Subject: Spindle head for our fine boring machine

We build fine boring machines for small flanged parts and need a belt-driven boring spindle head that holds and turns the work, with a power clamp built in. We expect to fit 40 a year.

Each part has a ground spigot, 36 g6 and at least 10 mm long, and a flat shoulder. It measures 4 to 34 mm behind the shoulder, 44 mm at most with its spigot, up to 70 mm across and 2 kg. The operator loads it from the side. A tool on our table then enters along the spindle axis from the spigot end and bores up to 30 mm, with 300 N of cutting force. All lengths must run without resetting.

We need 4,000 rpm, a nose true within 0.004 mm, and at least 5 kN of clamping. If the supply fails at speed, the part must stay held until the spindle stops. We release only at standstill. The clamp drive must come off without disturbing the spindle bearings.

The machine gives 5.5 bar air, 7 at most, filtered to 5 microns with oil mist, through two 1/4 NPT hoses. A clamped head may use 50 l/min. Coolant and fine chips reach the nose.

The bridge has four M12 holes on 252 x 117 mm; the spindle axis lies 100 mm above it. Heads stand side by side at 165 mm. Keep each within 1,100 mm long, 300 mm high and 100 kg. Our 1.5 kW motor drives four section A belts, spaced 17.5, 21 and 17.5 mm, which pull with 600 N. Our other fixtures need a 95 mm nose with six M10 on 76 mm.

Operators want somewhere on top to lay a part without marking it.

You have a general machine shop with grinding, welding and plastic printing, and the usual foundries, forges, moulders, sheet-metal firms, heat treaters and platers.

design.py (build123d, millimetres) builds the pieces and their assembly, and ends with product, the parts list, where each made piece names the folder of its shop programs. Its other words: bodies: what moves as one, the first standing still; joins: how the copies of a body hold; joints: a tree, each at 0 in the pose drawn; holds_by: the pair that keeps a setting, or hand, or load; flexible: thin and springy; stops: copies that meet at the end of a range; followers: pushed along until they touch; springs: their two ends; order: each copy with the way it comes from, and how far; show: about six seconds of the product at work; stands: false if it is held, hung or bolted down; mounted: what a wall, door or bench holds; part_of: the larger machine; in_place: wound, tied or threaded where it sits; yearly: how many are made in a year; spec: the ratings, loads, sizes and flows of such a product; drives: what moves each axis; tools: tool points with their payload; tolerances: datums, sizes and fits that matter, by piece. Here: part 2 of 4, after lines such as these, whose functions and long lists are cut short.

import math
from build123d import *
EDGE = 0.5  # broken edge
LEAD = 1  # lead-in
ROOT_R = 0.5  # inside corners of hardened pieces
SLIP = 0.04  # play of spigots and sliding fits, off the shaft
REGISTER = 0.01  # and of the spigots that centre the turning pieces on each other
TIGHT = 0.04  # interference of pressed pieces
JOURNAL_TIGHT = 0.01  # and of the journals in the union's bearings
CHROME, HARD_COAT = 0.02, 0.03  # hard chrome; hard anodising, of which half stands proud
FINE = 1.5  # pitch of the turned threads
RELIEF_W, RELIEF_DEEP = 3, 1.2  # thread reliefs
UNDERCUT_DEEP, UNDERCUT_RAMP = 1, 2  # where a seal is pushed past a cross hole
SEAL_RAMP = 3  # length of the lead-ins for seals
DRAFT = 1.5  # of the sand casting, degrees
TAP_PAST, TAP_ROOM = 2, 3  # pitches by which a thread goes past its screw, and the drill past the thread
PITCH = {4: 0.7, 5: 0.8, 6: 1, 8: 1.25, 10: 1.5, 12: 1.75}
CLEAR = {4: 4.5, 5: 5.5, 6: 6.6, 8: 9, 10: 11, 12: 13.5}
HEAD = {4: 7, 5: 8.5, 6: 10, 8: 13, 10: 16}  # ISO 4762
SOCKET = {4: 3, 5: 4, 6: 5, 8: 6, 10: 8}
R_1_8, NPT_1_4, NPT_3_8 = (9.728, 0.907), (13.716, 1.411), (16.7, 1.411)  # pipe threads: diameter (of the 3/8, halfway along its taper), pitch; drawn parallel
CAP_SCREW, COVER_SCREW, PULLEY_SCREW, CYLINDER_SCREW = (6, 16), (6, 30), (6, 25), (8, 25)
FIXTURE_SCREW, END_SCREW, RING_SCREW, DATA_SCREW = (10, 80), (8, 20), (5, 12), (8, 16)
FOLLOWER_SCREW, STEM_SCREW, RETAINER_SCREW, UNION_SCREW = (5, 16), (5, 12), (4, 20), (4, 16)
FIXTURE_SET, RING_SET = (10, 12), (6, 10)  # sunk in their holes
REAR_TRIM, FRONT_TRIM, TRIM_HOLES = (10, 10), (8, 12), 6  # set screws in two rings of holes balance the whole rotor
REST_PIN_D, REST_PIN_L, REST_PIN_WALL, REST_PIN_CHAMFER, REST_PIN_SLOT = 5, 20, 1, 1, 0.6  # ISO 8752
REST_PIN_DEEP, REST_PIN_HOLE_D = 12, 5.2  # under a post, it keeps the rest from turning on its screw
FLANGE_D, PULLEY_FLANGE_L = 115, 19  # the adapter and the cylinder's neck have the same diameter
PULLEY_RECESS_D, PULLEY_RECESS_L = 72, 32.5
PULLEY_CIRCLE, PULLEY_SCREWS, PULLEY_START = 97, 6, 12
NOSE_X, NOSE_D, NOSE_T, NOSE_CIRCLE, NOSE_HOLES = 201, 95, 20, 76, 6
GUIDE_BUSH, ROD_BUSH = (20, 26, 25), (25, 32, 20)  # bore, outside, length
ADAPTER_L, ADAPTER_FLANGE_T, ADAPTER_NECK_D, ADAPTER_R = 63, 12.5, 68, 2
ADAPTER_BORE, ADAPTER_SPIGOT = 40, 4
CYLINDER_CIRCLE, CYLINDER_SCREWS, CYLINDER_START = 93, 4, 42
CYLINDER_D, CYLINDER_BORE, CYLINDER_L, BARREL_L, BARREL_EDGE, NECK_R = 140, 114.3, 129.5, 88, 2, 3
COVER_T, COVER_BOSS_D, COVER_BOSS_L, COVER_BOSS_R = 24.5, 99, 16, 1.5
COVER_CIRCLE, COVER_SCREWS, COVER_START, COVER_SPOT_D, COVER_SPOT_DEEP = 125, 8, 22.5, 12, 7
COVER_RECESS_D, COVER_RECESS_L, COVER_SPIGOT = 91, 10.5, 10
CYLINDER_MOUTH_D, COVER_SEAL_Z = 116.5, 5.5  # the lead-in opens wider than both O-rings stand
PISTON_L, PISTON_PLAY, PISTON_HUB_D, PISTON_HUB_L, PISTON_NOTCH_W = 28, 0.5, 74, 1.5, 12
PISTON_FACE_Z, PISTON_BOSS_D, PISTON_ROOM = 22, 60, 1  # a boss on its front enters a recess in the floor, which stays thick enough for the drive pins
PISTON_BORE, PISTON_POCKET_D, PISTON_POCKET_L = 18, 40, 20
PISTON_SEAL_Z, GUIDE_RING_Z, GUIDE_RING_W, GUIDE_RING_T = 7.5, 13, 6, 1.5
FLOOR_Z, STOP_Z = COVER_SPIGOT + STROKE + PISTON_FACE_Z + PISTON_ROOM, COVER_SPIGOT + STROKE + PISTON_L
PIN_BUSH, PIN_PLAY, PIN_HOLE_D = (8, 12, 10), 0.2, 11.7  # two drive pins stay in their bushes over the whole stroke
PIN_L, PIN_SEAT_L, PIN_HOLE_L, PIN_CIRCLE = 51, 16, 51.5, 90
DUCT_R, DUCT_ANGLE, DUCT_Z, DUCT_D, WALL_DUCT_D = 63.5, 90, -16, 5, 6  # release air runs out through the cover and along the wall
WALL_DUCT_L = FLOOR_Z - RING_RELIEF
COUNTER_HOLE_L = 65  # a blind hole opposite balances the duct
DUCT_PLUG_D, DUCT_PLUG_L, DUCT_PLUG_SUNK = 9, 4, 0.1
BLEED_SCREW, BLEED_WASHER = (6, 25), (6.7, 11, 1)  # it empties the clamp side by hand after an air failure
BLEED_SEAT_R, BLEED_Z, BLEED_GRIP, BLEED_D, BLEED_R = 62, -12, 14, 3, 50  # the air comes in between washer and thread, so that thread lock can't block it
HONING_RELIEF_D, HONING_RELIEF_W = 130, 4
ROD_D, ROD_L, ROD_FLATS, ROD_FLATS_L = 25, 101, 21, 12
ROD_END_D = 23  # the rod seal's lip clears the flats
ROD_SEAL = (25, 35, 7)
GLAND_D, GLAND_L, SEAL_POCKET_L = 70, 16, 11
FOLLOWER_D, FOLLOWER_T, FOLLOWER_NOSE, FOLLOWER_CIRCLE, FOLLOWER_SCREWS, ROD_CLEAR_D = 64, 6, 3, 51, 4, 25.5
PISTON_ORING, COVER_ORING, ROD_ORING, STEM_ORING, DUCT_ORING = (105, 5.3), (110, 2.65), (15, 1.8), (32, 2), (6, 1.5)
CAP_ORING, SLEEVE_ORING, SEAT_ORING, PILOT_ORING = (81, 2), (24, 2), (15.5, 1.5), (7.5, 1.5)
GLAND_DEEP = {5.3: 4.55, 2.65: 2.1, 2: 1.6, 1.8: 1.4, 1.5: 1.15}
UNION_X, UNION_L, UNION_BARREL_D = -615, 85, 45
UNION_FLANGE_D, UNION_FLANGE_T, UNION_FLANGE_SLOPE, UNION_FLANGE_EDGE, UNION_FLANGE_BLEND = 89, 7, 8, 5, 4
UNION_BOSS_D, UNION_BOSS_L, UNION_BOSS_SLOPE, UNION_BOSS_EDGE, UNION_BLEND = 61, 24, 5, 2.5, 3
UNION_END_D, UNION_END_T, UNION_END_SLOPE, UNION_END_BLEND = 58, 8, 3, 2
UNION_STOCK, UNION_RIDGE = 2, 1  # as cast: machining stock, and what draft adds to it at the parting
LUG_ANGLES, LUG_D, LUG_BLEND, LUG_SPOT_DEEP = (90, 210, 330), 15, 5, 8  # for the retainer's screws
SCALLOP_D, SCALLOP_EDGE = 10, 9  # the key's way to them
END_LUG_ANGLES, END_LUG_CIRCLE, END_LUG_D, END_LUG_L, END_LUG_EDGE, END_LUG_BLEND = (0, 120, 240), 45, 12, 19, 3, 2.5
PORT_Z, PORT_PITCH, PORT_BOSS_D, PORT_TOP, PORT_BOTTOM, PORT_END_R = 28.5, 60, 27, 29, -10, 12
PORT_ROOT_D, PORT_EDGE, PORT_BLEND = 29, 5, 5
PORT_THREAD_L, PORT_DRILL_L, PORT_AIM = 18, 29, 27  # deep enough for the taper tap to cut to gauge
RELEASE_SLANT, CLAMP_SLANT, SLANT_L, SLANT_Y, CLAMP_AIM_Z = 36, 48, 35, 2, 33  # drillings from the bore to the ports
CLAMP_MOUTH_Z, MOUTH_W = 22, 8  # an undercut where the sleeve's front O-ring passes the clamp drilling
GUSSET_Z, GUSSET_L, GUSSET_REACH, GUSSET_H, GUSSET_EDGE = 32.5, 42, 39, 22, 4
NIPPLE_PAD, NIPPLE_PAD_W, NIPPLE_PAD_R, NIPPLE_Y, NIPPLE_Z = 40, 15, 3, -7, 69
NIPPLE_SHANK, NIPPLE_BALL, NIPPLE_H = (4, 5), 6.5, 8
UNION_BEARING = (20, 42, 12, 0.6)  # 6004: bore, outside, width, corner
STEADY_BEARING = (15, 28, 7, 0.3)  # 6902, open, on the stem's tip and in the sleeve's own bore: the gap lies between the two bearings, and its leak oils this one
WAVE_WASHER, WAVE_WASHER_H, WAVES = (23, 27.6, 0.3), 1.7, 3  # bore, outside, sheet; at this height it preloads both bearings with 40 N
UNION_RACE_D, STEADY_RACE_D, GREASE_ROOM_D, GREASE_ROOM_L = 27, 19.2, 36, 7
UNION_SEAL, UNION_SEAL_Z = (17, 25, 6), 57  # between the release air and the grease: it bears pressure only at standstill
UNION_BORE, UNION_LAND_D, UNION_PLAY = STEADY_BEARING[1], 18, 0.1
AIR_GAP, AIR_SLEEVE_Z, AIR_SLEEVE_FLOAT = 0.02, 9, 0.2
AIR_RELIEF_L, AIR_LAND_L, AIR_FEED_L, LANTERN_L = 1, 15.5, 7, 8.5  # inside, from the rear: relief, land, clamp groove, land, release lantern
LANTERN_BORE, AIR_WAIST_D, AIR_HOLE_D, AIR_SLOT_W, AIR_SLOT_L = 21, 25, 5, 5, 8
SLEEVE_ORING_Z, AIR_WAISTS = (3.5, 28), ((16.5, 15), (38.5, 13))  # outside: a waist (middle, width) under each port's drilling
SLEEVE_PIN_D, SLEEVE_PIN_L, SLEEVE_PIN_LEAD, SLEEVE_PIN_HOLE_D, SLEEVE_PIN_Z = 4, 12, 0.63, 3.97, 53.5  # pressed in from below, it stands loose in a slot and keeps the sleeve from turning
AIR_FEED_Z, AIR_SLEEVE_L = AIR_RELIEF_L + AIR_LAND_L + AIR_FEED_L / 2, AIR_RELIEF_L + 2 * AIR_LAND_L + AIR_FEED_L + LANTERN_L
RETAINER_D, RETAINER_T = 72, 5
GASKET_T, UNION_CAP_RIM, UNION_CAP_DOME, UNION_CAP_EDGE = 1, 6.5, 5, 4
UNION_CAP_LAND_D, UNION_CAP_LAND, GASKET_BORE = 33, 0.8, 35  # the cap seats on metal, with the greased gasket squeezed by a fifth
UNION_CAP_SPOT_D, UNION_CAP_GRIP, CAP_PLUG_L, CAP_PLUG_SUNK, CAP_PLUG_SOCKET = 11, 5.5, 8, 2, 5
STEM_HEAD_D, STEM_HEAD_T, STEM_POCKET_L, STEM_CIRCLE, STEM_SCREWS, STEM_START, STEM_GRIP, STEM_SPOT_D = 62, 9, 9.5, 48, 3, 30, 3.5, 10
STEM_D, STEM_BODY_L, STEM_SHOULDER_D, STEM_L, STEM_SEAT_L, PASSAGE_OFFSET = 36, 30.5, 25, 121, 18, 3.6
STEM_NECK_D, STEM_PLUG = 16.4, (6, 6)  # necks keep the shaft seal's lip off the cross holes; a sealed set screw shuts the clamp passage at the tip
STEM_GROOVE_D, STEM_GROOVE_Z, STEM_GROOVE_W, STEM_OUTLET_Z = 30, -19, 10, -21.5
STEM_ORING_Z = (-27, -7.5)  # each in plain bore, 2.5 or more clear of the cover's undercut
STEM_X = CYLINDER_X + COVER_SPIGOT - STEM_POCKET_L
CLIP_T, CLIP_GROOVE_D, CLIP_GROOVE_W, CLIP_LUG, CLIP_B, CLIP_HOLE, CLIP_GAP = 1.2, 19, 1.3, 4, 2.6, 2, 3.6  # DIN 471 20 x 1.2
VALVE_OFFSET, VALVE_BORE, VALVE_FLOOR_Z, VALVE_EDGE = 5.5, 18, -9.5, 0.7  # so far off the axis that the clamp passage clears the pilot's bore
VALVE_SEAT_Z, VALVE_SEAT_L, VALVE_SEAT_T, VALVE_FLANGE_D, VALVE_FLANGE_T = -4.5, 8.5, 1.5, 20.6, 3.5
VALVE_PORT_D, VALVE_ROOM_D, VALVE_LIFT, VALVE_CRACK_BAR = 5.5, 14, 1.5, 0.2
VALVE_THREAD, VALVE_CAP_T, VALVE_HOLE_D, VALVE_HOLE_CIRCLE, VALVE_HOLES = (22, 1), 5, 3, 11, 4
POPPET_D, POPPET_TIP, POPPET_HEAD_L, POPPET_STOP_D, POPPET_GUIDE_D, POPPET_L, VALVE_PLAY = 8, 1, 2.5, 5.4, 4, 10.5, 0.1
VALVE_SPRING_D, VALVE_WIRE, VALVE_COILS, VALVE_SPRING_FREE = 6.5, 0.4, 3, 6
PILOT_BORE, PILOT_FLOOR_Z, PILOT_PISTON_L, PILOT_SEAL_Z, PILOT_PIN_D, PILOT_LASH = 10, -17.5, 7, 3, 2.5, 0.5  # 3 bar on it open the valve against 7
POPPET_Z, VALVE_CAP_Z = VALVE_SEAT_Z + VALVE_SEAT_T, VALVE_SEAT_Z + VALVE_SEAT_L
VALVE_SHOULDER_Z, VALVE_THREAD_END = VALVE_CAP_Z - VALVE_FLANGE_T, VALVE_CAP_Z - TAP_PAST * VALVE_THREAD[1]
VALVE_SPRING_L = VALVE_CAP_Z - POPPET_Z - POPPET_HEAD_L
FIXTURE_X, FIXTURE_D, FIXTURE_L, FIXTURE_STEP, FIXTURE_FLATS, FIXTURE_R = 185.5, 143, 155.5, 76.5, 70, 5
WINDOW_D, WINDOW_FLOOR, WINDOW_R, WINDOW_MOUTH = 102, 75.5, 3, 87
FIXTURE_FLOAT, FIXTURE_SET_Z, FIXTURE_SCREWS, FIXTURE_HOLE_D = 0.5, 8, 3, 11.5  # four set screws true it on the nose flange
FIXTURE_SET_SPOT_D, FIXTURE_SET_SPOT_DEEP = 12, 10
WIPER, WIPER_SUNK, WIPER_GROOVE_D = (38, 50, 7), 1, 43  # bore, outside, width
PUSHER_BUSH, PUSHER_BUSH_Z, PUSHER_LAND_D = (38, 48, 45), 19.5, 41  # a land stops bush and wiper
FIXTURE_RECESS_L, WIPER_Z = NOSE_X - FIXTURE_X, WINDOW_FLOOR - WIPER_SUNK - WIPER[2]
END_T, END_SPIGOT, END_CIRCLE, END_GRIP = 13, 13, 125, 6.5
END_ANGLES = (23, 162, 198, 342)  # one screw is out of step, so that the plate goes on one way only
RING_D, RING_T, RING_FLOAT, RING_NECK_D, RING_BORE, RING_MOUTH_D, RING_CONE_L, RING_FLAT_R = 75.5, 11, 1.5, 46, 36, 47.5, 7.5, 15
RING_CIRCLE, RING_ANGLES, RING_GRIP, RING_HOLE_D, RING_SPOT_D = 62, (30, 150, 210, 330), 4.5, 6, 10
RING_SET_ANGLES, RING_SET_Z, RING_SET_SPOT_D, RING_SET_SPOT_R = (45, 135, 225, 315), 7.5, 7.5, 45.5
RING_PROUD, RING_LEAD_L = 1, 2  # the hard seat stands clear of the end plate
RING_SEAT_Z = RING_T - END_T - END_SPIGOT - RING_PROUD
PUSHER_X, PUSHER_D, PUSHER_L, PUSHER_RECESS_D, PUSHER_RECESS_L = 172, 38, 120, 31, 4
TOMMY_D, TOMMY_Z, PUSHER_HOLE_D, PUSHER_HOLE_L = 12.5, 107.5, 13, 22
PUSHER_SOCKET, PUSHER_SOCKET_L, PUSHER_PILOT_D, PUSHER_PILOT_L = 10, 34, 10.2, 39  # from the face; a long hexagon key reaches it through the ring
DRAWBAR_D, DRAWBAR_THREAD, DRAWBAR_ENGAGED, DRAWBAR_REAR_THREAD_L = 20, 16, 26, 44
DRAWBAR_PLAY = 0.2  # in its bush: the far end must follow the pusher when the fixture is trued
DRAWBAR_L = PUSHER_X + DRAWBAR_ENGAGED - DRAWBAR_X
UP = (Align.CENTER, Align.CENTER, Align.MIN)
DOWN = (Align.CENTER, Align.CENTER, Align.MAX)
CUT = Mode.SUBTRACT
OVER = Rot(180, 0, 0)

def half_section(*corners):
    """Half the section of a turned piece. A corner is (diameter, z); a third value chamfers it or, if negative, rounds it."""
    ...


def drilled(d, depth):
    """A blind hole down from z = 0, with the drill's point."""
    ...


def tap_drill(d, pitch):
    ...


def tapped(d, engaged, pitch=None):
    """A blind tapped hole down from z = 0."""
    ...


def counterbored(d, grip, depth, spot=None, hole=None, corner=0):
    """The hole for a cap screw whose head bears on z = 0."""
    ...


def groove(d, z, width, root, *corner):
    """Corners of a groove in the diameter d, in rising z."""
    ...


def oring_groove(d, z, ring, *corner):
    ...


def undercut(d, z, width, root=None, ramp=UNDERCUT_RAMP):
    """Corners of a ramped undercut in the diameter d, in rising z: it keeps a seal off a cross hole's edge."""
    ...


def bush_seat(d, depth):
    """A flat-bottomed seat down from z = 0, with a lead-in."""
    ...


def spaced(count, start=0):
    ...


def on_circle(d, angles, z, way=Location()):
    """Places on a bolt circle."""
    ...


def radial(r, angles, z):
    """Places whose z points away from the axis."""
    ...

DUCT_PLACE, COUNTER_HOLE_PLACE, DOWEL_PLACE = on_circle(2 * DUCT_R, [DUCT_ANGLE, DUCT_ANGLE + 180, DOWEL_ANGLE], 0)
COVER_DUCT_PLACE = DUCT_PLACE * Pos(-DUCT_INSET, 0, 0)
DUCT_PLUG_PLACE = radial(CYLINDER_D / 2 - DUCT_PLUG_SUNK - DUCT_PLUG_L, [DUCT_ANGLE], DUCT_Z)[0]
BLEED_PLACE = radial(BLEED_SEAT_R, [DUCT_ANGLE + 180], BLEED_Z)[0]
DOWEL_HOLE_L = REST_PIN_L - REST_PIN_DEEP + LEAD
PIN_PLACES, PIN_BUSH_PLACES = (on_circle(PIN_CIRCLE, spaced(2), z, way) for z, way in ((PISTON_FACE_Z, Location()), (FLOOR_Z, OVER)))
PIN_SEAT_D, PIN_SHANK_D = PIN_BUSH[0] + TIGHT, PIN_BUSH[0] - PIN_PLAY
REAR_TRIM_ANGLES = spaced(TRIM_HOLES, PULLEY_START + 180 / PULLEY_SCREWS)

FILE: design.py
COVER_SPIGOT_D, GUIDE_RING_D, PISTON_ROD_D = CYLINDER_BORE - HARD_COAT - REGISTER, CYLINDER_BORE - 2 * SLIP, ROD_D - SLIP - 2 * CHROME  # with room for the coats


def make_adapter():
    inner, end = ADAPTER_L - ADAPTER_FLANGE_T, ADAPTER_L + ADAPTER_SPIGOT
    with BuildPart() as adapter:
        revolve(half_section(
            (ADAPTER_BORE, -ADAPTER_SPIGOT, EDGE), (GLAND_D - REGISTER, -ADAPTER_SPIGOT, EDGE), (GLAND_D - REGISTER, 0), (FLANGE_D, 0, EDGE), (FLANGE_D, ADAPTER_FLANGE_T, EDGE),
            (ADAPTER_NECK_D, ADAPTER_FLANGE_T, -ADAPTER_R), (ADAPTER_NECK_D, inner, -ADAPTER_R), (FLANGE_D, inner, EDGE), (FLANGE_D, ADAPTER_L, EDGE),
            (PULLEY_RECESS_D - REGISTER, ADAPTER_L), (PULLEY_RECESS_D - REGISTER, end, EDGE), (ADAPTER_BORE, end, EDGE)), Axis.Z)
        with PolarLocations(CYLINDER_CIRCLE / 2, CYLINDER_SCREWS, CYLINDER_START):
            Cylinder(CLEAR[CYLINDER_SCREW[0]] / 2, ADAPTER_FLANGE_T, align=UP, mode=CUT)
        with Locations(*on_circle(PULLEY_CIRCLE, spaced(PULLEY_SCREWS, PULLEY_START), inner)):
            Cylinder(CLEAR[PULLEY_SCREW[0]] / 2, ADAPTER_FLANGE_T, align=UP, mode=CUT)
        with Locations(*on_circle(PULLEY_CIRCLE, REAR_TRIM_ANGLES, inner)):
            Cylinder(REAR_TRIM[0] / 2, ADAPTER_FLANGE_T, align=UP, mode=CUT)
    return adapter.part


def make_cylinder_body():
    gland, relief, recess = CYLINDER_L - GLAND_L, FLOOR_Z - HONING_RELIEF_W, PISTON_BOSS_D + 2 * PISTON_ROOM
    with BuildPart() as body:
        revolve(half_section(
            (CYLINDER_MOUTH_D, 0), (CYLINDER_D, 0, EDGE), (CYLINDER_D, BARREL_L, BARREL_EDGE), (FLANGE_D, BARREL_L, -NECK_R), (FLANGE_D, CYLINDER_L, EDGE),
            (GLAND_D, CYLINDER_L, EDGE), (GLAND_D, gland), (ROD_SEAL[1], gland, LEAD), (ROD_SEAL[1], gland - SEAL_POCKET_L), (ROD_CLEAR_D, gland - SEAL_POCKET_L),
            (ROD_CLEAR_D, STOP_Z + ROD_BUSH[2] + EDGE), (ROD_BUSH[1], STOP_Z + ROD_BUSH[2] + EDGE), (ROD_BUSH[1], STOP_Z, EDGE), (recess, STOP_Z), (recess, FLOOR_Z, EDGE),
            (HONING_RELIEF_D, FLOOR_Z), (HONING_RELIEF_D, relief), (CYLINDER_BORE, relief), (CYLINDER_BORE, SEAL_RAMP)), Axis.Z)  # the honing relief opens into the duct
        with Locations(DUCT_PLACE * OVER):
            add(drilled(WALL_DUCT_D, WALL_DUCT_L), mode=CUT)
        with Locations(COUNTER_HOLE_PLACE * OVER):
            add(drilled(WALL_DUCT_D, COUNTER_HOLE_L), mode=CUT)
        with Locations(DOWEL_PLACE * OVER):
            add(drilled(REST_PIN_D, REST_PIN_DEEP), mode=CUT)
        with Locations(*on_circle(COVER_CIRCLE, spaced(COVER_SCREWS, COVER_START), 0, OVER)):
            add(tapped(COVER_SCREW[0], COVER_SCREW[1] - COVER_T + COVER_SPOT_DEEP), mode=CUT)
        with Locations(*PIN_BUSH_PLACES):
            add(bush_seat(*PIN_BUSH[1:]), mode=CUT)
            Cylinder(PIN_HOLE_D / 2, PIN_HOLE_L, align=DOWN, mode=CUT)
        with Locations(*on_circle(CYLINDER_CIRCLE, spaced(CYLINDER_SCREWS, CYLINDER_START), CYLINDER_L)):
            add(tapped(CYLINDER_SCREW[0], CYLINDER_SCREW[1] - ADAPTER_FLANGE_T), mode=CUT)
        with Locations(*on_circle(FOLLOWER_CIRCLE, spaced(FOLLOWER_SCREWS), gland)):
            add(tapped(FOLLOWER_SCREW[0], FOLLOWER_SCREW[1] - FOLLOWER_T), mode=CUT)
    return body.part


def make_cylinder_cover():
    back, spigot, pocket = -COVER_T - COVER_BOSS_L, COVER_SPIGOT_D, COVER_SPIGOT - STEM_POCKET_L
    with BuildPart() as cover:
        revolve(half_section(
            (STEM_D, back + COVER_RECESS_L, EDGE), (COVER_RECESS_D, back + COVER_RECESS_L), (COVER_RECESS_D, back), (COVER_BOSS_D, back, EDGE),
            (COVER_BOSS_D, -COVER_T, -COVER_BOSS_R), (CYLINDER_D, -COVER_T, EDGE), (CYLINDER_D, 0, EDGE), (spigot, 0),
            *oring_groove(spigot, COVER_SEAL_Z, COVER_ORING), (spigot, COVER_SPIGOT, EDGE),
            (STEM_HEAD_D + LEAD, COVER_SPIGOT), (STEM_HEAD_D + LEAD, pocket), (STEM_D + 2 * LEAD, pocket), (STEM_D, pocket - SEAL_RAMP),
            *undercut(STEM_D, DUCT_Z, WALL_DUCT_D)[::-1]), Axis.Z)
        with Locations(*on_circle(COVER_CIRCLE, spaced(COVER_SCREWS, COVER_START), COVER_SPOT_DEEP - COVER_T, OVER)):
            add(counterbored(COVER_SCREW[0], COVER_T, COVER_SPOT_DEEP, COVER_SPOT_D), mode=CUT)

        # release duct: out from the stem, plugged at the rim, then forward through an O-ring into the body's wall
        with Locations(DUCT_PLUG_PLACE):
            Cylinder(DUCT_D / 2, DUCT_R, align=DOWN, mode=CUT)
            Cylinder(DUCT_PLUG_D / 2, 2 * DUCT_PLUG_L, align=UP, mode=CUT)
        with Locations(COVER_DUCT_PLACE):
            add(drilled(DUCT_D - EDGE, -DUCT_Z), mode=CUT)
        with Locations(DUCT_PLACE):
            Cylinder(DUCT_ORING[0] / 2 + DUCT_ORING[1], GLAND_DEEP[DUCT_ORING[1]], align=DOWN, mode=CUT)
        with Locations(DOWEL_PLACE):
            add(drilled(REST_PIN_HOLE_D, DOWEL_HOLE_L), mode=CUT)

        # bleed screw, sunk in the rim, and the drilling that brings it the clamp air
        with Locations(BLEED_PLACE):
            add(counterbored(BLEED_SCREW[0], BLEED_GRIP, CYLINDER_D / 2 - BLEED_SEAT_R + LEAD, COVER_SPOT_D), mode=CUT)
        with Locations(BLEED_PLACE * Pos(0, 0, -BLEED_GRIP)):
            add(tapped(BLEED_SCREW[0], BLEED_SCREW[1] - BLEED_WASHER[2] - BLEED_GRIP), mode=CUT)
        with Locations(on_circle(2 * BLEED_R, [DUCT_ANGLE + 180], COVER_SPIGOT)[0]):
            add(drilled(BLEED_D, COVER_SPIGOT - BLEED_Z), mode=CUT)
        with Locations(*on_circle(STEM_CIRCLE, spaced(STEM_SCREWS, STEM_START), pocket)):
            add(tapped(STEM_SCREW[0], STEM_SCREW[1] - STEM_GRIP), mode=CUT)
    return cover.part


def make_duct_plug():
    with BuildPart() as plug:
        Cylinder((DUCT_PLUG_D + TIGHT) / 2, DUCT_PLUG_L, align=UP)
        chamfer(plug.edges().group_by(Axis.Z)[0], EDGE)
    return plug.part


def make_piston():
    """z = 0 on its rear hub; hub and boss are the stroke stops."""
    rim, front = CYLINDER_BORE - PISTON_PLAY, PISTON_FACE_Z
    band = GUIDE_RING_D - 2 * GUIDE_RING_T
    with BuildPart() as piston:
        revolve(half_section(
            (PISTON_POCKET_D, 0), (PISTON_HUB_D, 0), (PISTON_HUB_D, PISTON_HUB_L), (rim, PISTON_HUB_L, LEAD), (rim, front, LEAD), (PISTON_BOSS_D, front, -LEAD),
            (PISTON_BOSS_D, PISTON_L, EDGE), (PISTON_BORE, PISTON_L, EDGE), (PISTON_BORE, PISTON_POCKET_L), (PISTON_POCKET_D, PISTON_POCKET_L)), Axis.Z)
        revolve(half_section(*oring_groove(CYLINDER_BORE, PISTON_SEAL_Z, PISTON_ORING)), Axis.Z, mode=CUT)
        revolve(half_section((band, GUIDE_RING_Z), (rim, GUIDE_RING_Z), (rim, GUIDE_RING_Z + GUIDE_RING_W), (band, GUIDE_RING_Z + GUIDE_RING_W)), Axis.Z, mode=CUT)
        Box(PISTON_NOTCH_W, rim, PISTON_HUB_L, align=UP, mode=CUT)  # lets the air past the seated hub
        with Locations(*PIN_PLACES):
            add(bush_seat(PIN_BUSH[0], PIN_SEAT_L), mode=CUT)
    return piston.part


def make_drive_pin():
    """Pressed into the piston, which it turns with the cylinder; z = 0 on the piston's face."""
    seat, shank = PIN_SEAT_D, PIN_SHANK_D
    with BuildPart() as pin:
        revolve(half_section((0, -PIN_SEAT_L), (seat, -PIN_SEAT_L, EDGE), (seat, 0), (shank, LEAD), (shank, PIN_L, LEAD), (0, PIN_L)), Axis.Z)
    return pin.part


ROD_SEAT_L = PISTON_L - PISTON_POCKET_L - LEAD
ROD_TAIL_L = PISTON_L - LEAD


def make_piston_rod():
    """z = 0 at the shoulder on the piston."""
    rod, seat, neck = PISTON_ROD_D, PISTON_BORE - SLIP, DRAWBAR_THREAD - 2 * RELIEF_DEEP
    ramp = ROD_L - ROD_FLATS_L - LEAD
    with BuildPart() as piston_rod:
        revolve(half_section(
            (0, -ROD_TAIL_L), (DRAWBAR_THREAD, -ROD_TAIL_L, LEAD), (DRAWBAR_THREAD, -ROD_SEAT_L - RELIEF_W), (neck, -ROD_SEAT_L - RELIEF_W), (neck, -ROD_SEAT_L),
            (seat, -ROD_SEAT_L, EDGE), *oring_groove(seat, -ROD_SEAT_L / 2, ROD_ORING), (seat, 0), (rod, 0),
            (rod, ramp - SEAL_RAMP), (ROD_END_D, ramp), (ROD_END_D, ROD_L, EDGE), (0, ROD_L)), Axis.Z)
        with Locations((0, 0, ROD_L)):
            add(tapped(DRAWBAR_THREAD, DRAWBAR_ENGAGED, FINE), mode=CUT)
            with GridLocations(ROD_FLATS + ROD_D, 0, 2, 1):  # spanner flats
                Box(ROD_D, ROD_D, ROD_FLATS_L, align=DOWN, mode=CUT)
    return piston_rod.part


def make_seal_follower():
    """z = 0 on the cylinder body."""
    with BuildPart() as follower:
        revolve(half_section(
            (ROD_CLEAR_D, -FOLLOWER_NOSE), (ROD_SEAL[1] - SLIP, -FOLLOWER_NOSE), (ROD_SEAL[1] - SLIP, 0), (FOLLOWER_D, 0, EDGE),
            (FOLLOWER_D, FOLLOWER_T, EDGE), (ROD_CLEAR_D, FOLLOWER_T, EDGE)), Axis.Z)
        with PolarLocations(FOLLOWER_CIRCLE / 2, FOLLOWER_SCREWS):
            Hole(CLEAR[FOLLOWER_SCREW[0]] / 2)
    return follower.part


def make_drawbar():
    """z = 0 at its rear end."""
    bar, neck, shoulder = DRAWBAR_D - DRAWBAR_PLAY, DRAWBAR_THREAD - 2 * RELIEF_DEEP, DRAWBAR_L - DRAWBAR_ENGAGED
    with BuildPart() as drawbar:
        revolve(half_section(
            (0, 0), (DRAWBAR_THREAD, 0, LEAD), (DRAWBAR_THREAD, DRAWBAR_REAR_THREAD_L - RELIEF_W), (neck, DRAWBAR_REAR_THREAD_L - RELIEF_W), (neck, DRAWBAR_REAR_THREAD_L),
            (bar, DRAWBAR_REAR_THREAD_L, EDGE), (bar, shoulder, EDGE), (neck, shoulder), (neck, shoulder + RELIEF_W), (DRAWBAR_THREAD, shoulder + RELIEF_W),
            (DRAWBAR_THREAD, DRAWBAR_L, LEAD), (0, DRAWBAR_L)), Axis.Z)
    return drawbar.part


# ======== Rotary union

CLAMP_Z = AIR_SLEEVE_Z + AIR_FEED_Z  # the stem's two cross holes inside the union
RELEASE_Z = CLAMP_Z + AIR_LAND_L + AIR_FEED_L
STEM_JOURNAL_D, STEADY_JOURNAL_D, STEM_SHANK_D = UNION_BEARING[0] + JOURNAL_TIGHT, STEADY_BEARING[0] + JOURNAL_TIGHT, UNION_SEAL[0] - AIR_GAP
CLAMP_PASSAGE, RELEASE_PASSAGE = (Pos(0, side * PASSAGE_OFFSET, -STEM_L) * OVER for side in (1, -1))
VALVE_PLACE = Pos(0, -VALVE_OFFSET, 0)  # opposite the cover's duct, which it balances
STEM_SHOULDER_Z, STEM_RELEASE_Z, STEM_CLAMP_Z, STEM_STEADY_Z = (UNION_X + z - STEM_X for z in (UNION_L, RELEASE_Z, CLAMP_Z, WAVE_WASHER_H + STEADY_BEARING[2]))
CLAMP_PASSAGE_L, RELEASE_PASSAGE_L = STEM_L + (VALVE_FLOOR_Z + VALVE_SEAT_Z) / 2, STEM_L + STEM_HEAD_T
STEM_CROSS_HOLES = ((90, STEM_CLAMP_Z), (270, STEM_RELEASE_Z), (270, STEM_OUTLET_Z))  # angle, z
SLEEVE_PIN_PLACE = radial(UNION_BARREL_D / 2, [270], SLEEVE_PIN_Z)[0]
PORT_PLACES = [Pos(side * PORT_PITCH / 2, PORT_TOP, PORT_Z) * Rot(-90, 0, 0) for side in (-1, 1)]  # clamp, release
SLANT_PLACES = [Pos(side * PORT_AIM, SLANT_Y, z) * Rot(0, slant, 0) * Pos(0, 0, SLANT_L)
                for side, z, slant in ((-1, CLAMP_AIM_Z, 180 - CLAMP_SLANT), (1, PORT_Z, -RELEASE_SLANT))]
LUG_PLACES = on_circle(UNION_BOSS_D, LUG_ANGLES, UNION_L - UNION_BOSS_L + LUG_SPOT_DEEP, OVER)
NIPPLE_PLACE = Pos(NIPPLE_PAD, NIPPLE_Y, NIPPLE_Z) * Rot(0, 90, 0)


def valve_bore():
    """Thread for the cap, bore for the seat, and the pilot's cylinder."""
    thread, core = VALVE_THREAD[0], tap_drill(*VALVE_THREAD)
    thread_end, shoulder = VALVE_THREAD_END, VALVE_SHOULDER_Z
    with BuildPart() as bore:
        revolve(half_section(
            (0, STEM_HEAD_T), (thread, STEM_HEAD_T), (thread, thread_end), (core, thread_end), (core, shoulder),
            (VALVE_BORE + 2 * VALVE_EDGE, shoulder), (VALVE_BORE, shoulder - VALVE_EDGE), (VALVE_BORE, VALVE_FLOOR_Z),
            (PILOT_BORE, VALVE_FLOOR_Z, VALVE_EDGE), (PILOT_BORE, PILOT_FLOOR_Z), (0, PILOT_FLOOR_Z)), Axis.Z)
    return bore.part

def make_union_stem():
    body, seat, steady, shank, shoulder = STEM_D - REGISTER, STEM_JOURNAL_D, STEADY_JOURNAL_D, STEM_SHANK_D, STEM_SHOULDER_Z
    clip, step = shoulder - UNION_BEARING[2], shoulder - STEM_SEAT_L
    with BuildPart() as stem:
        revolve(half_section(
            (0, -STEM_L), (steady, -STEM_L, EDGE / 2), (steady, STEM_STEADY_Z), (STEM_NECK_D, STEM_STEADY_Z), (shank, STEM_STEADY_Z + LEAD),
            *undercut(shank, STEM_CLAMP_Z, DUCT_D, STEM_NECK_D, LEAD), *undercut(shank, STEM_RELEASE_Z, DUCT_D, STEM_NECK_D, LEAD), (shank, step, -ROOT_R), (seat, step, EDGE),
            (seat, clip - CLIP_GROOVE_W), (CLIP_GROOVE_D, clip - CLIP_GROOVE_W), (CLIP_GROOVE_D, clip), (seat, clip), (seat, shoulder, -ROOT_R),
            (STEM_SHOULDER_D, shoulder, EDGE), (STEM_SHOULDER_D, -STEM_BODY_L, -LEAD), (body, -STEM_BODY_L, EDGE),
            *oring_groove(body, STEM_ORING_Z[0], STEM_ORING, -ROOT_R),
            *groove(body, STEM_GROOVE_Z, STEM_GROOVE_W, STEM_GROOVE_D, -ROOT_R),
            *oring_groove(body, STEM_ORING_Z[1], STEM_ORING, -ROOT_R),
            (body, 0, -LEAD), (STEM_HEAD_D, 0, EDGE), (STEM_HEAD_D, STEM_HEAD_T, EDGE), (0, STEM_HEAD_T)), Axis.Z)
        with Locations(VALVE_PLACE):
            add(valve_bore(), mode=CUT)
        with Locations(CLAMP_PASSAGE):  # from the tip to the room under the valve's seat
            add(drilled(DUCT_D, CLAMP_PASSAGE_L), mode=CUT)
            Cylinder(STEM_PLUG[0] / 2, STEM_PLUG[1] + TAP_PAST * PITCH[STEM_PLUG[0]], align=DOWN, mode=CUT)
        with Locations(RELEASE_PASSAGE):  # open at the tip, where it vents the sleeve's rear end; it ends under the pilot piston
            add(drilled(DUCT_D, RELEASE_PASSAGE_L), mode=CUT)
        with Locations(*[radial(PASSAGE_OFFSET, [angle], z)[0] for angle, z in STEM_CROSS_HOLES]):
            Cylinder((DUCT_D - EDGE) / 2, STEM_D / 2, align=UP, mode=CUT)
        with Locations(*on_circle(STEM_CIRCLE, spaced(STEM_SCREWS, STEM_START), STEM_GRIP)):
            add(counterbored(STEM_SCREW[0], STEM_GRIP, STEM_HEAD_T, STEM_SPOT_D, corner=ROOT_R), mode=CUT)
    return stem.part


def make_valve_seat():
    """z = 0 at its inlet face."""
    body, flange = VALVE_BORE - SLIP, VALVE_SEAT_L - VALVE_FLANGE_T
    with BuildPart() as seat:
        revolve(half_section(
            (VALVE_PORT_D, 0), (body, 0, EDGE / 2), *oring_groove(body, flange / 2, SEAT_ORING), (body, flange), (VALVE_FLANGE_D, flange),
            (VALVE_FLANGE_D, VALVE_SEAT_L, EDGE), (VALVE_ROOM_D, VALVE_SEAT_L), (VALVE_HOLE_CIRCLE, VALVE_SEAT_T), (VALVE_PORT_D, VALVE_SEAT_T)), Axis.Z)
    return seat.part


def make_valve_poppet():
    """z = 0 where its cone of 90 degrees seats; its shoulder ends the lift on the cap."""
    guide, stop = POPPET_GUIDE_D - VALVE_PLAY, VALVE_CAP_Z - POPPET_Z - VALVE_LIFT
    with BuildPart() as poppet:
        revolve(half_section(
            (0, -POPPET_TIP), (VALVE_PORT_D - 2 * POPPET_TIP, -POPPET_TIP), (POPPET_D, (POPPET_D - VALVE_PORT_D) / 2), (POPPET_D, POPPET_HEAD_L),
            (POPPET_STOP_D, POPPET_HEAD_L), (POPPET_STOP_D, stop), (guide, stop), (guide, POPPET_L, EDGE), (0, POPPET_L)), Axis.Z)
    return poppet.part


def make_valve_spring():
    return plain_ring(VALVE_SPRING_D - 2 * VALVE_WIRE, VALVE_SPRING_D, VALVE_SPRING_L)


def make_valve_cap():
    """Holds the seat down and guides the poppet; the air holes take a pin spanner."""
    with BuildPart() as cap:
        revolve(half_section((POPPET_GUIDE_D, 0), (VALVE_THREAD[0], 0), (VALVE_THREAD[0], VALVE_CAP_T, EDGE), (POPPET_GUIDE_D, VALVE_CAP_T)), Axis.Z)
        with PolarLocations(VALVE_HOLE_CIRCLE / 2, VALVE_HOLES):
            Hole(VALVE_HOLE_D / 2)
    return cap.part


def make_pilot_piston():
    """z = 0 on the floor of its bore."""
    rim, tip = PILOT_BORE - SLIP, POPPET_Z - POPPET_TIP - PILOT_LASH - PILOT_FLOOR_Z
    with BuildPart() as piston:
        revolve(half_section(
            (0, 0), (rim, 0), *oring_groove(rim, PILOT_SEAL_Z, PILOT_ORING), (rim, PILOT_PISTON_L, EDGE),
            (PILOT_PIN_D, PILOT_PISTON_L, -ROOT_R), (PILOT_PIN_D, tip), (0, tip)), Axis.Z)
    return piston.part


def corners_of(outline):
    """The vertices at which an outline has a kink."""
    def kinked(v):
        a, b = [e.tangent_at(t) for e in outline.edges() for t in (0, 1) if (e.position_at(t) - Vector(v)).length < 1e-4]
        return abs(a.dot(b)) < 0.99
    return outline.vertices().filter_by(kinked)


def union_end_outline():
    """The outline that the housing's end, the gasket and the cap share."""
    with BuildSketch() as outline:
        Circle(UNION_END_D / 2)
        with Locations(*on_circle(UNION_BOSS_D, LUG_ANGLES, 0)):
            Circle(SCALLOP_D / 2, mode=CUT)
        fillet(corners_of(outline), SCALLOP_EDGE)
    return outline.sketch


def web_outline(left, right, low, radius):
    """A web below the parting, y = 0, toward which it widens."""
    with BuildSketch() as web:
        with Locations((right, NIPPLE_PAD_R)):
            Trapezoid(right - left, NIPPLE_PAD_R - low, 90 - DRAFT, rotation=180, align=(Align.MIN, Align.MIN))
        fillet(web.vertices().group_by(Axis.Y)[0], radius)
        fillet(web.vertices().group_by(Axis.Y)[-1], NIPPLE_PAD_R)
    return web.sketch


def union_boss_outline():
    """The bearing's boss, with three lugs and the pad for the grease nipple."""
    x, y, _ = LUG_PLACES[-1].position
    side = x + LUG_D / 2 + EDGE
    with BuildSketch() as outline:
        Circle(UNION_BOSS_D / 2)
        with Locations((0, UNION_BOSS_D / 2)):
            Circle(LUG_D / 2)
        add([web_outline(-side, side, y - LUG_D / 2, LUG_D / 2), web_outline(0, NIPPLE_PAD + EDGE, -NIPPLE_PAD_W, NIPPLE_PAD_R)])
        offset(amount=LUG_BLEND)
        offset(amount=-LUG_BLEND)
    return outline.sketch


def cone_disc(d, z, slope, back):
    """An oversize disc: its face rises outward at that slope through the diameter d at z, and its back is flat."""
    rise, r = math.tan(math.radians(slope)), UNION_BOSS_D
    with BuildPart() as disc:
        revolve(Rot(0, 0, -90) * half_section((0, z - rise * d / 2), (2 * r, z + rise * (r - d / 2)), (2 * r, back), (0, back)), Axis.Z)
    return disc.part


def drafted_end(z, way):
    """What the draft takes off a cast face that looks along z: it falls away to both sides of the parting."""
    fall = way * UNION_FLANGE_D * math.tan(math.radians(DRAFT))
    with BuildPart() as wedge:
        with BuildSketch(Plane.YZ):
            Polygon((0, z), (UNION_FLANGE_D, z - fall), (0, z + way * UNION_L), (-UNION_FLANGE_D, z - fall), align=None)
        extrude(amount=UNION_FLANGE_D, both=True)
    return wedge.part


def union_casting():
    """The housing as cast, with stock on what is machined; it parts on y = 0."""
    boss, flange, stock = UNION_L - UNION_BOSS_L, UNION_L - UNION_FLANGE_T, UNION_STOCK
    rim, end_rim, rear, front = UNION_FLANGE_D + 2 * stock, UNION_END_D + 2 * stock, -2 * stock, UNION_L + 2 * stock
    with BuildPart() as port_boss:
        revolve(half_section((0, stock), (PORT_BOSS_D, stock, -PORT_EDGE), (PORT_ROOT_D, PORT_BOTTOM - PORT_TOP, -PORT_END_R), (0, PORT_BOTTOM - PORT_TOP)), Axis.Z)
    with BuildPart() as gusset:  # over the release drilling
        with BuildSketch(Plane.XZ.offset(GUSSET_EDGE)):
            Polygon((0, GUSSET_Z), (GUSSET_REACH, GUSSET_Z), (0, GUSSET_Z + GUSSET_L), align=None)
        extrude(amount=-GUSSET_H, taper=DRAFT)
        fillet(gusset.edges(), GUSSET_EDGE)

    # lugs for the cap's screws: two end free, the third runs into the release port
    joined, *free = on_circle(END_LUG_CIRCLE, END_LUG_ANGLES, 0)
    with BuildPart() as lugs:
        with BuildSketch():
            for x, y, _ in (place.position for place in free):
                SlotCenterPoint((x - END_LUG_D / 2 * math.tan(math.radians(DRAFT)), y - math.copysign(END_LUG_D / 2, y)), (x, y), END_LUG_D)
        extrude(amount=END_LUG_L + LEAD)
        add(drafted_end(END_LUG_L + EDGE, 1), mode=CUT)
        fillet(lugs.edges(Select.NEW), END_LUG_EDGE)
        with Locations(joined):
            Cylinder(END_LUG_D / 2, PORT_Z, rotation=(0, 0, 180), align=UP)

    # the bearing's boss, on the flange that runs in the cover's recess
    with BuildPart() as hub:
        extrude(Pos(0, 0, UNION_L) * union_boss_outline(), -UNION_BOSS_L - UNION_BLEND)
        add(cone_disc(UNION_BARREL_D, boss, UNION_BOSS_SLOPE, rear), mode=CUT)
        fillet(hub.edges(Select.NEW), UNION_BOSS_EDGE)
        add(cone_disc(UNION_FLANGE_D, flange, UNION_FLANGE_SLOPE, front))
        fillet(hub.edges(Select.NEW), UNION_FLANGE_BLEND)
        Cylinder(rim / 2, front, rotation=(0, 0, -90), align=UP, mode=Mode.INTERSECT)
        fillet(hub.edges(Select.NEW).filter_by_position(Axis.Z, boss, UNION_L), UNION_FLANGE_EDGE)

    with BuildPart() as casting:
        Cylinder(UNION_BARREL_D / 2, UNION_L, rotation=(0, 0, -90), align=UP)
        ports = [PORT_PLACES[0] * Rot(0, 0, 180) * port_boss.part, PORT_PLACES[1] * port_boss.part]
        end_flange = cone_disc(UNION_BARREL_D, UNION_END_T, -UNION_END_SLOPE, rear)
        for feature, blend in ((ports, PORT_BLEND), (gusset.part, UNION_BLEND), (lugs.part, END_LUG_BLEND), (end_flange, UNION_END_BLEND), (hub.part, UNION_BLEND)):
            add(feature)
            fillet(casting.edges(Select.NEW), blend)
        with Locations((0, 0, rear)):
            add(plain_ring(end_rim, 2 * UNION_FLANGE_D, UNION_END_T + UNION_BLEND - rear), mode=CUT)
        add([drafted_end(-stock - UNION_RIDGE, -1), drafted_end(UNION_L + stock + UNION_RIDGE, 1)], mode=CUT)
    return casting.part


def union_holes():
    seat, land = UNION_L - UNION_BEARING[2], UNION_SEAL_Z + UNION_SEAL[2]
    with BuildPart() as holes:
        revolve(half_section(
            (0, 0), (UNION_BORE + LEAD + EDGE, 0), (UNION_BORE, UNDERCUT_RAMP), *undercut(UNION_BORE, CLAMP_MOUTH_Z, MOUTH_W), (UNION_BORE, UNION_SEAL_Z),
            (UNION_SEAL[1], UNION_SEAL_Z, EDGE), (UNION_SEAL[1], land), (UNION_LAND_D, land), (UNION_LAND_D, seat - GREASE_ROOM_L),
            (GREASE_ROOM_D, seat - GREASE_ROOM_L), (GREASE_ROOM_D, seat), (UNION_BEARING[1], seat),
            (UNION_BEARING[1], UNION_L - EDGE), (UNION_BEARING[1] + 2 * EDGE, UNION_L), (0, UNION_L)), Axis.Z)
        with Locations(*PORT_PLACES):  # 3/8 NPT
            Cylinder(PORT_ROOT_D / 2, UNION_STOCK, align=UP)
            Cylinder(NPT_3_8[0] / 2, PORT_THREAD_L, align=DOWN)
            add(drilled(tap_drill(*NPT_3_8), PORT_DRILL_L))
        with Locations(*SLANT_PLACES):  # drilled through the open ends
            add(drilled(DUCT_D, SLANT_L))
        with Locations(SLEEVE_PIN_PLACE):
            Cylinder(SLEEVE_PIN_HOLE_D / 2, 2 * SLEEVE_PIN_L)
        with Locations(NIPPLE_PLACE):
            add(counterbored(NIPPLE_SHANK[0], NIPPLE_PAD, LEAD, hole=NIPPLE_SHANK[0]))
        with Locations(*LUG_PLACES):
            add(counterbored(RETAINER_SCREW[0], UNION_BOSS_L, LUG_SPOT_DEEP + LEAD))
        with Locations(*on_circle(END_LUG_CIRCLE, END_LUG_ANGLES, 0, OVER)):
            add(tapped(UNION_SCREW[0], UNION_SCREW[1] - UNION_CAP_GRIP - UNION_CAP_LAND))
    return holes.part


def make_union_housing():
    with BuildPart() as housing:
        add(union_casting())
        Cylinder(UNION_FLANGE_D, UNION_L, align=UP, mode=Mode.INTERSECT)
        with Locations((0, 0, UNION_L - UNION_BOSS_L)):
            add(plain_ring(UNION_FLANGE_D, 2 * UNION_FLANGE_D, UNION_BOSS_L), mode=CUT)
        with BuildSketch() as scallops:
            Circle(UNION_END_D)
            add(union_end_outline(), mode=CUT)
        extrude(scallops.sketch, UNION_END_T + UNION_END_BLEND, mode=CUT)
        add(union_holes(), mode=CUT)
    return housing.part


def make_bearing_retainer():
    with BuildPart() as retainer:
        revolve(half_section(
            (GREASE_ROOM_D, 0), (RETAINER_D, 0, EDGE), (RETAINER_D, RETAINER_T, EDGE), (STEM_SHOULDER_D + LEAD, RETAINER_T), (STEM_SHOULDER_D + LEAD, LEAD),
            (GREASE_ROOM_D, LEAD)), Axis.Z)
        with Locations(*on_circle(UNION_BOSS_D, LUG_ANGLES, 0)):
            Hole(RETAINER_SCREW[0] / 2)
    return retainer.part


def make_air_sleeve():
    """z = 0 at its rear end. Four holes let the clamp air in between the two honed lands, and four slots in the front end let the release air through."""
    rim, bore, end, lantern = UNION_BORE - AIR_SLEEVE_FLOAT, UNION_SEAL[0], AIR_SLEEVE_L, AIR_SLEEVE_L - LANTERN_L
    with BuildPart() as sleeve:
        revolve(half_section(
            (LANTERN_BORE, 0), (rim, 0, EDGE), *groove(rim, *AIR_WAISTS[0], AIR_WAIST_D), *groove(rim, *AIR_WAISTS[1], AIR_WAIST_D), (rim, end, EDGE),
            (LANTERN_BORE, end), (LANTERN_BORE, lantern), (bore, lantern, EDGE), *groove(bore, AIR_FEED_Z, AIR_FEED_L, LANTERN_BORE)[::-1],
            (bore, AIR_RELIEF_L, EDGE), (LANTERN_BORE, AIR_RELIEF_L)), Axis.Z)
        for z in SLEEVE_ORING_Z:
            revolve(half_section(*oring_groove(UNION_BORE, z, SLEEVE_ORING)), Axis.Z, mode=CUT)
        with Locations(*radial(0, spaced(4), AIR_FEED_Z)):
            Cylinder(AIR_HOLE_D / 2, rim, align=UP, mode=CUT)
        with Locations(*on_circle(0, (0, 90), end)):
            Box(2 * rim, AIR_SLOT_W, AIR_SLOT_L, align=DOWN, mode=CUT)
    return sleeve.part


def make_union_gasket():
    with BuildPart() as gasket:
        extrude(union_end_outline(), GASKET_T)
        Hole(GASKET_BORE / 2)
        with Locations(*on_circle(END_LUG_CIRCLE, END_LUG_ANGLES, 0)):
            Hole(CLEAR[UNION_SCREW[0]] / 2)
    return gasket.part


UNION_CAP_H = UNION_CAP_RIM + UNION_CAP_DOME


def make_union_cap():
    """z = 0 on the gasket; the wave washer bears on its land."""
    mouth, land, rim = R_1_8[0] / 2 + LEAD, UNION_CAP_LAND_D / 2, UNION_END_D / 2 + EDGE
    with BuildPart() as cap:
        with BuildSketch(Plane.XZ) as section:
            with BuildLine():
                TangentArc((mouth, -UNION_CAP_H), (rim, -UNION_CAP_RIM), tangent=(1, 0))
                Polyline((rim, -UNION_CAP_RIM), (rim, 0), (land, 0), (land, UNION_CAP_LAND),
                         (R_1_8[0] / 2, UNION_CAP_LAND), (R_1_8[0] / 2, LEAD - UNION_CAP_H), (mouth, -UNION_CAP_H))
            make_face()
            fillet(section.vertices().group_by(Axis.X)[-1].sort_by(Axis.Y)[0], UNION_CAP_EDGE)
        revolve(axis=Axis.Z)
        extrude(union_end_outline(), 2 * UNION_CAP_H, both=True, mode=Mode.INTERSECT)
        with Locations(*on_circle(END_LUG_CIRCLE, END_LUG_ANGLES, -UNION_CAP_GRIP, OVER)):
            add(counterbored(UNION_SCREW[0], UNION_CAP_GRIP, UNION_CAP_H, UNION_CAP_SPOT_D), mode=CUT)
    return cap.part


# ======== Fixture

FRONT_TRIM_PLACES = on_circle(RING_CIRCLE, spaced(TRIM_HOLES), -END_SPIGOT, OVER)


def make_fixture_body():
    recess, land = FIXTURE_RECESS_L, PUSHER_BUSH_Z + PUSHER_BUSH[2]
    with BuildPart() as body:
        revolve(half_section(
            (NOSE_D + FIXTURE_FLOAT, 0, EDGE), (FIXTURE_D, 0, EDGE), (FIXTURE_D, FIXTURE_L, EDGE), (WINDOW_D, FIXTURE_L, EDGE), (WINDOW_D, WINDOW_FLOOR, -WINDOW_R),
            (WIPER[1], WINDOW_FLOOR, EDGE), (WIPER[1], WIPER_Z), (PUSHER_LAND_D, WIPER_Z), (PUSHER_LAND_D, land), (PUSHER_BUSH[1], land),
            (PUSHER_BUSH[1], recess, LEAD), (NOSE_D + FIXTURE_FLOAT, recess)), Axis.Z)

        # two flats open the bore into a window between two cheeks
        with BuildSketch(Plane.YZ):
            with Locations((0, FIXTURE_STEP + FIXTURE_L / 2)):
                with GridLocations(FIXTURE_FLATS + FIXTURE_D, 0, 2, 1):
                    RectangleRounded(FIXTURE_D, FIXTURE_L, FIXTURE_R)
        extrude(amount=FIXTURE_D, both=True, mode=CUT)
        with BuildSketch(Plane.XY.offset(FIXTURE_STEP)):  # the cheeks' inner edges are bevelled at 45 degrees
            apex, reach = (FIXTURE_FLATS - WINDOW_MOUTH) / 2, WINDOW_MOUTH / 2 + FIXTURE_R
            Polygon((0, apex), (reach, apex + reach), (-reach, apex + reach), align=None)
            Polygon((0, -apex), (-reach, -apex - reach), (reach, -apex - reach), align=None)
        extrude(amount=FIXTURE_L, mode=CUT)
        with PolarLocations(NOSE_CIRCLE / 2, FIXTURE_SCREWS):
            Hole(FIXTURE_HOLE_D / 2)
        with Locations(*radial(FIXTURE_D / 2, spaced(4), FIXTURE_SET_Z)):  # the set screws' threads lie under plain mouths
            add(drilled(FIXTURE_SET_SPOT_D, FIXTURE_SET_SPOT_DEEP), mode=CUT)
            Cylinder(FIXTURE_SET[0] / 2, (FIXTURE_D - NOSE_CIRCLE) / 2, align=DOWN, mode=CUT)
        with Locations(*on_circle(END_CIRCLE, END_ANGLES, FIXTURE_L)):
            add(tapped(END_SCREW[0], END_SCREW[1] - END_GRIP), mode=CUT)
    return body.part


def make_end_plate():
    """z = 0 on the cheeks."""
    floor = END_T - RING_T
    with BuildPart() as plate:
        revolve(half_section(
            (RING_NECK_D + RING_FLOAT, -END_SPIGOT, EDGE), (WINDOW_D - REGISTER, -END_SPIGOT, EDGE), (WINDOW_D - REGISTER, 0), (FIXTURE_D, 0, EDGE), (FIXTURE_D, END_T, EDGE),
            (RING_D + RING_FLOAT, END_T), (RING_D + RING_FLOAT, floor), (RING_NECK_D + RING_FLOAT, floor, EDGE)), Axis.Z)
        Box(2 * FIXTURE_D, FIXTURE_FLATS, FIXTURE_L, mode=Mode.INTERSECT)
        with Locations(*on_circle(END_CIRCLE, END_ANGLES, END_GRIP)):
            add(counterbored(END_SCREW[0], END_GRIP, END_T), mode=CUT)
        with Locations(*on_circle(RING_CIRCLE, RING_ANGLES, floor)):
            Hole(RING_SCREW[0] / 2)
        with Locations(*FRONT_TRIM_PLACES):
            Hole(FRONT_TRIM[0] / 2)
        with Locations(*radial(RING_SET_SPOT_R, RING_SET_ANGLES, RING_SET_Z)):  # four set screws true the ring
            add(counterbored(RING_SET[0], RING_SET[1], RING_SET[1], RING_SET_SPOT_D, RING_SET[0]), mode=CUT)
    return plate.part


def ring_flats():
    """The band between the ring's flats, whose corners are eased into the rim."""
    with BuildSketch() as outline:
        Circle(RING_D / 2 + EDGE / 2)
        Rectangle(FIXTURE_D, FIXTURE_FLATS, mode=Mode.INTERSECT)
        fillet(corners_of(outline), RING_FLAT_R)
    return outline.sketch


def make_locating_ring():
    """z = 0 on the floor of the end plate's recess; the work's spigot centres in its bore, and the work's shoulder seats on the end of its neck."""
    with BuildPart() as ring:
        revolve(half_section(
            (RING_BORE + LEAD, RING_SEAT_Z), (RING_NECK_D, RING_SEAT_Z, EDGE), (RING_NECK_D, 0, -LEAD), (RING_D, 0, EDGE), (RING_D, RING_T),
            (RING_MOUTH_D, RING_T), (RING_BORE, RING_T - RING_CONE_L), (RING_BORE, RING_SEAT_Z + RING_LEAD_L)), Axis.Z)
        extrude(ring_flats(), FIXTURE_L, both=True, mode=Mode.INTERSECT)
        with Locations(*on_circle(RING_CIRCLE, RING_ANGLES, RING_GRIP)):
            add(counterbored(RING_SCREW[0], RING_GRIP, RING_T, RING_SPOT_D, RING_HOLE_D, ROOT_R), mode=CUT)
    return ring.part


def make_pusher():
    """z = 0 on the drawbar's shoulder."""
    floor = PUSHER_L - PUSHER_RECESS_L
    with BuildPart() as pusher:
        revolve(half_section(
            (0, 0), (PUSHER_D - SLIP, 0, LEAD), (PUSHER_D - SLIP, PUSHER_L, EDGE), (PUSHER_RECESS_D, PUSHER_L, EDGE), (PUSHER_RECESS_D, floor, -EDGE), (0, floor)), Axis.Z)
        with Locations(OVER):
            add(tapped(DRAWBAR_THREAD, DRAWBAR_ENGAGED, FINE), mode=CUT)
        with Locations((0, 0, PUSHER_L)):  # room for the tool to run out, and under it the socket that screws the pusher on and off
            add(drilled(PUSHER_HOLE_D, PUSHER_HOLE_L), mode=CUT)
            add(drilled(PUSHER_PILOT_D, PUSHER_PILOT_L), mode=CUT)
        extrude(hexagon(PUSHER_SOCKET, PUSHER_L), -PUSHER_SOCKET_L, mode=CUT)
        with Locations(*radial(0, [90], TOMMY_Z)):  # lets the chips out
            Hole(TOMMY_D / 2)
    return pusher.part


# ======== Bought parts


def plain_ring(bore, outside, length, edge=0):
    with BuildPart() as ring:
        Cylinder(outside / 2, length, align=UP)
        Hole(bore / 2)
        if edge:
            chamfer(ring.edges().filter_by(GeomType.CIRCLE), edge)
    return ring.part


def hexagon(across_flats, z):
    with BuildSketch(Plane.XY.offset(z)) as outline:
        RegularPolygon(across_flats / 2, 6, major_radius=False)
    return outline.sketch


def make_cap_screw(d, length):
    """ISO 4762"""
    with BuildPart() as screw:
        revolve(half_section((0, -length), (d, -length, EDGE), (d, 0), (HEAD[d], 0), (HEAD[d], d, d / 10), (0, d)), Axis.Z)
        extrude(hexagon(SOCKET[d], d), -0.55 * d, mode=CUT)
    return screw.part


def make_set_screw(d, length, socket=None):
    """ISO 4026, and taper plugs to DIN 906"""
    with BuildPart() as screw:
        revolve(half_section((0, -length), (d, -length, EDGE), (d, 0, EDGE), (0, 0)), Axis.Z)
        extrude(hexagon(socket or d / 2, 0), -d / 2, mode=CUT)
    return screw.part
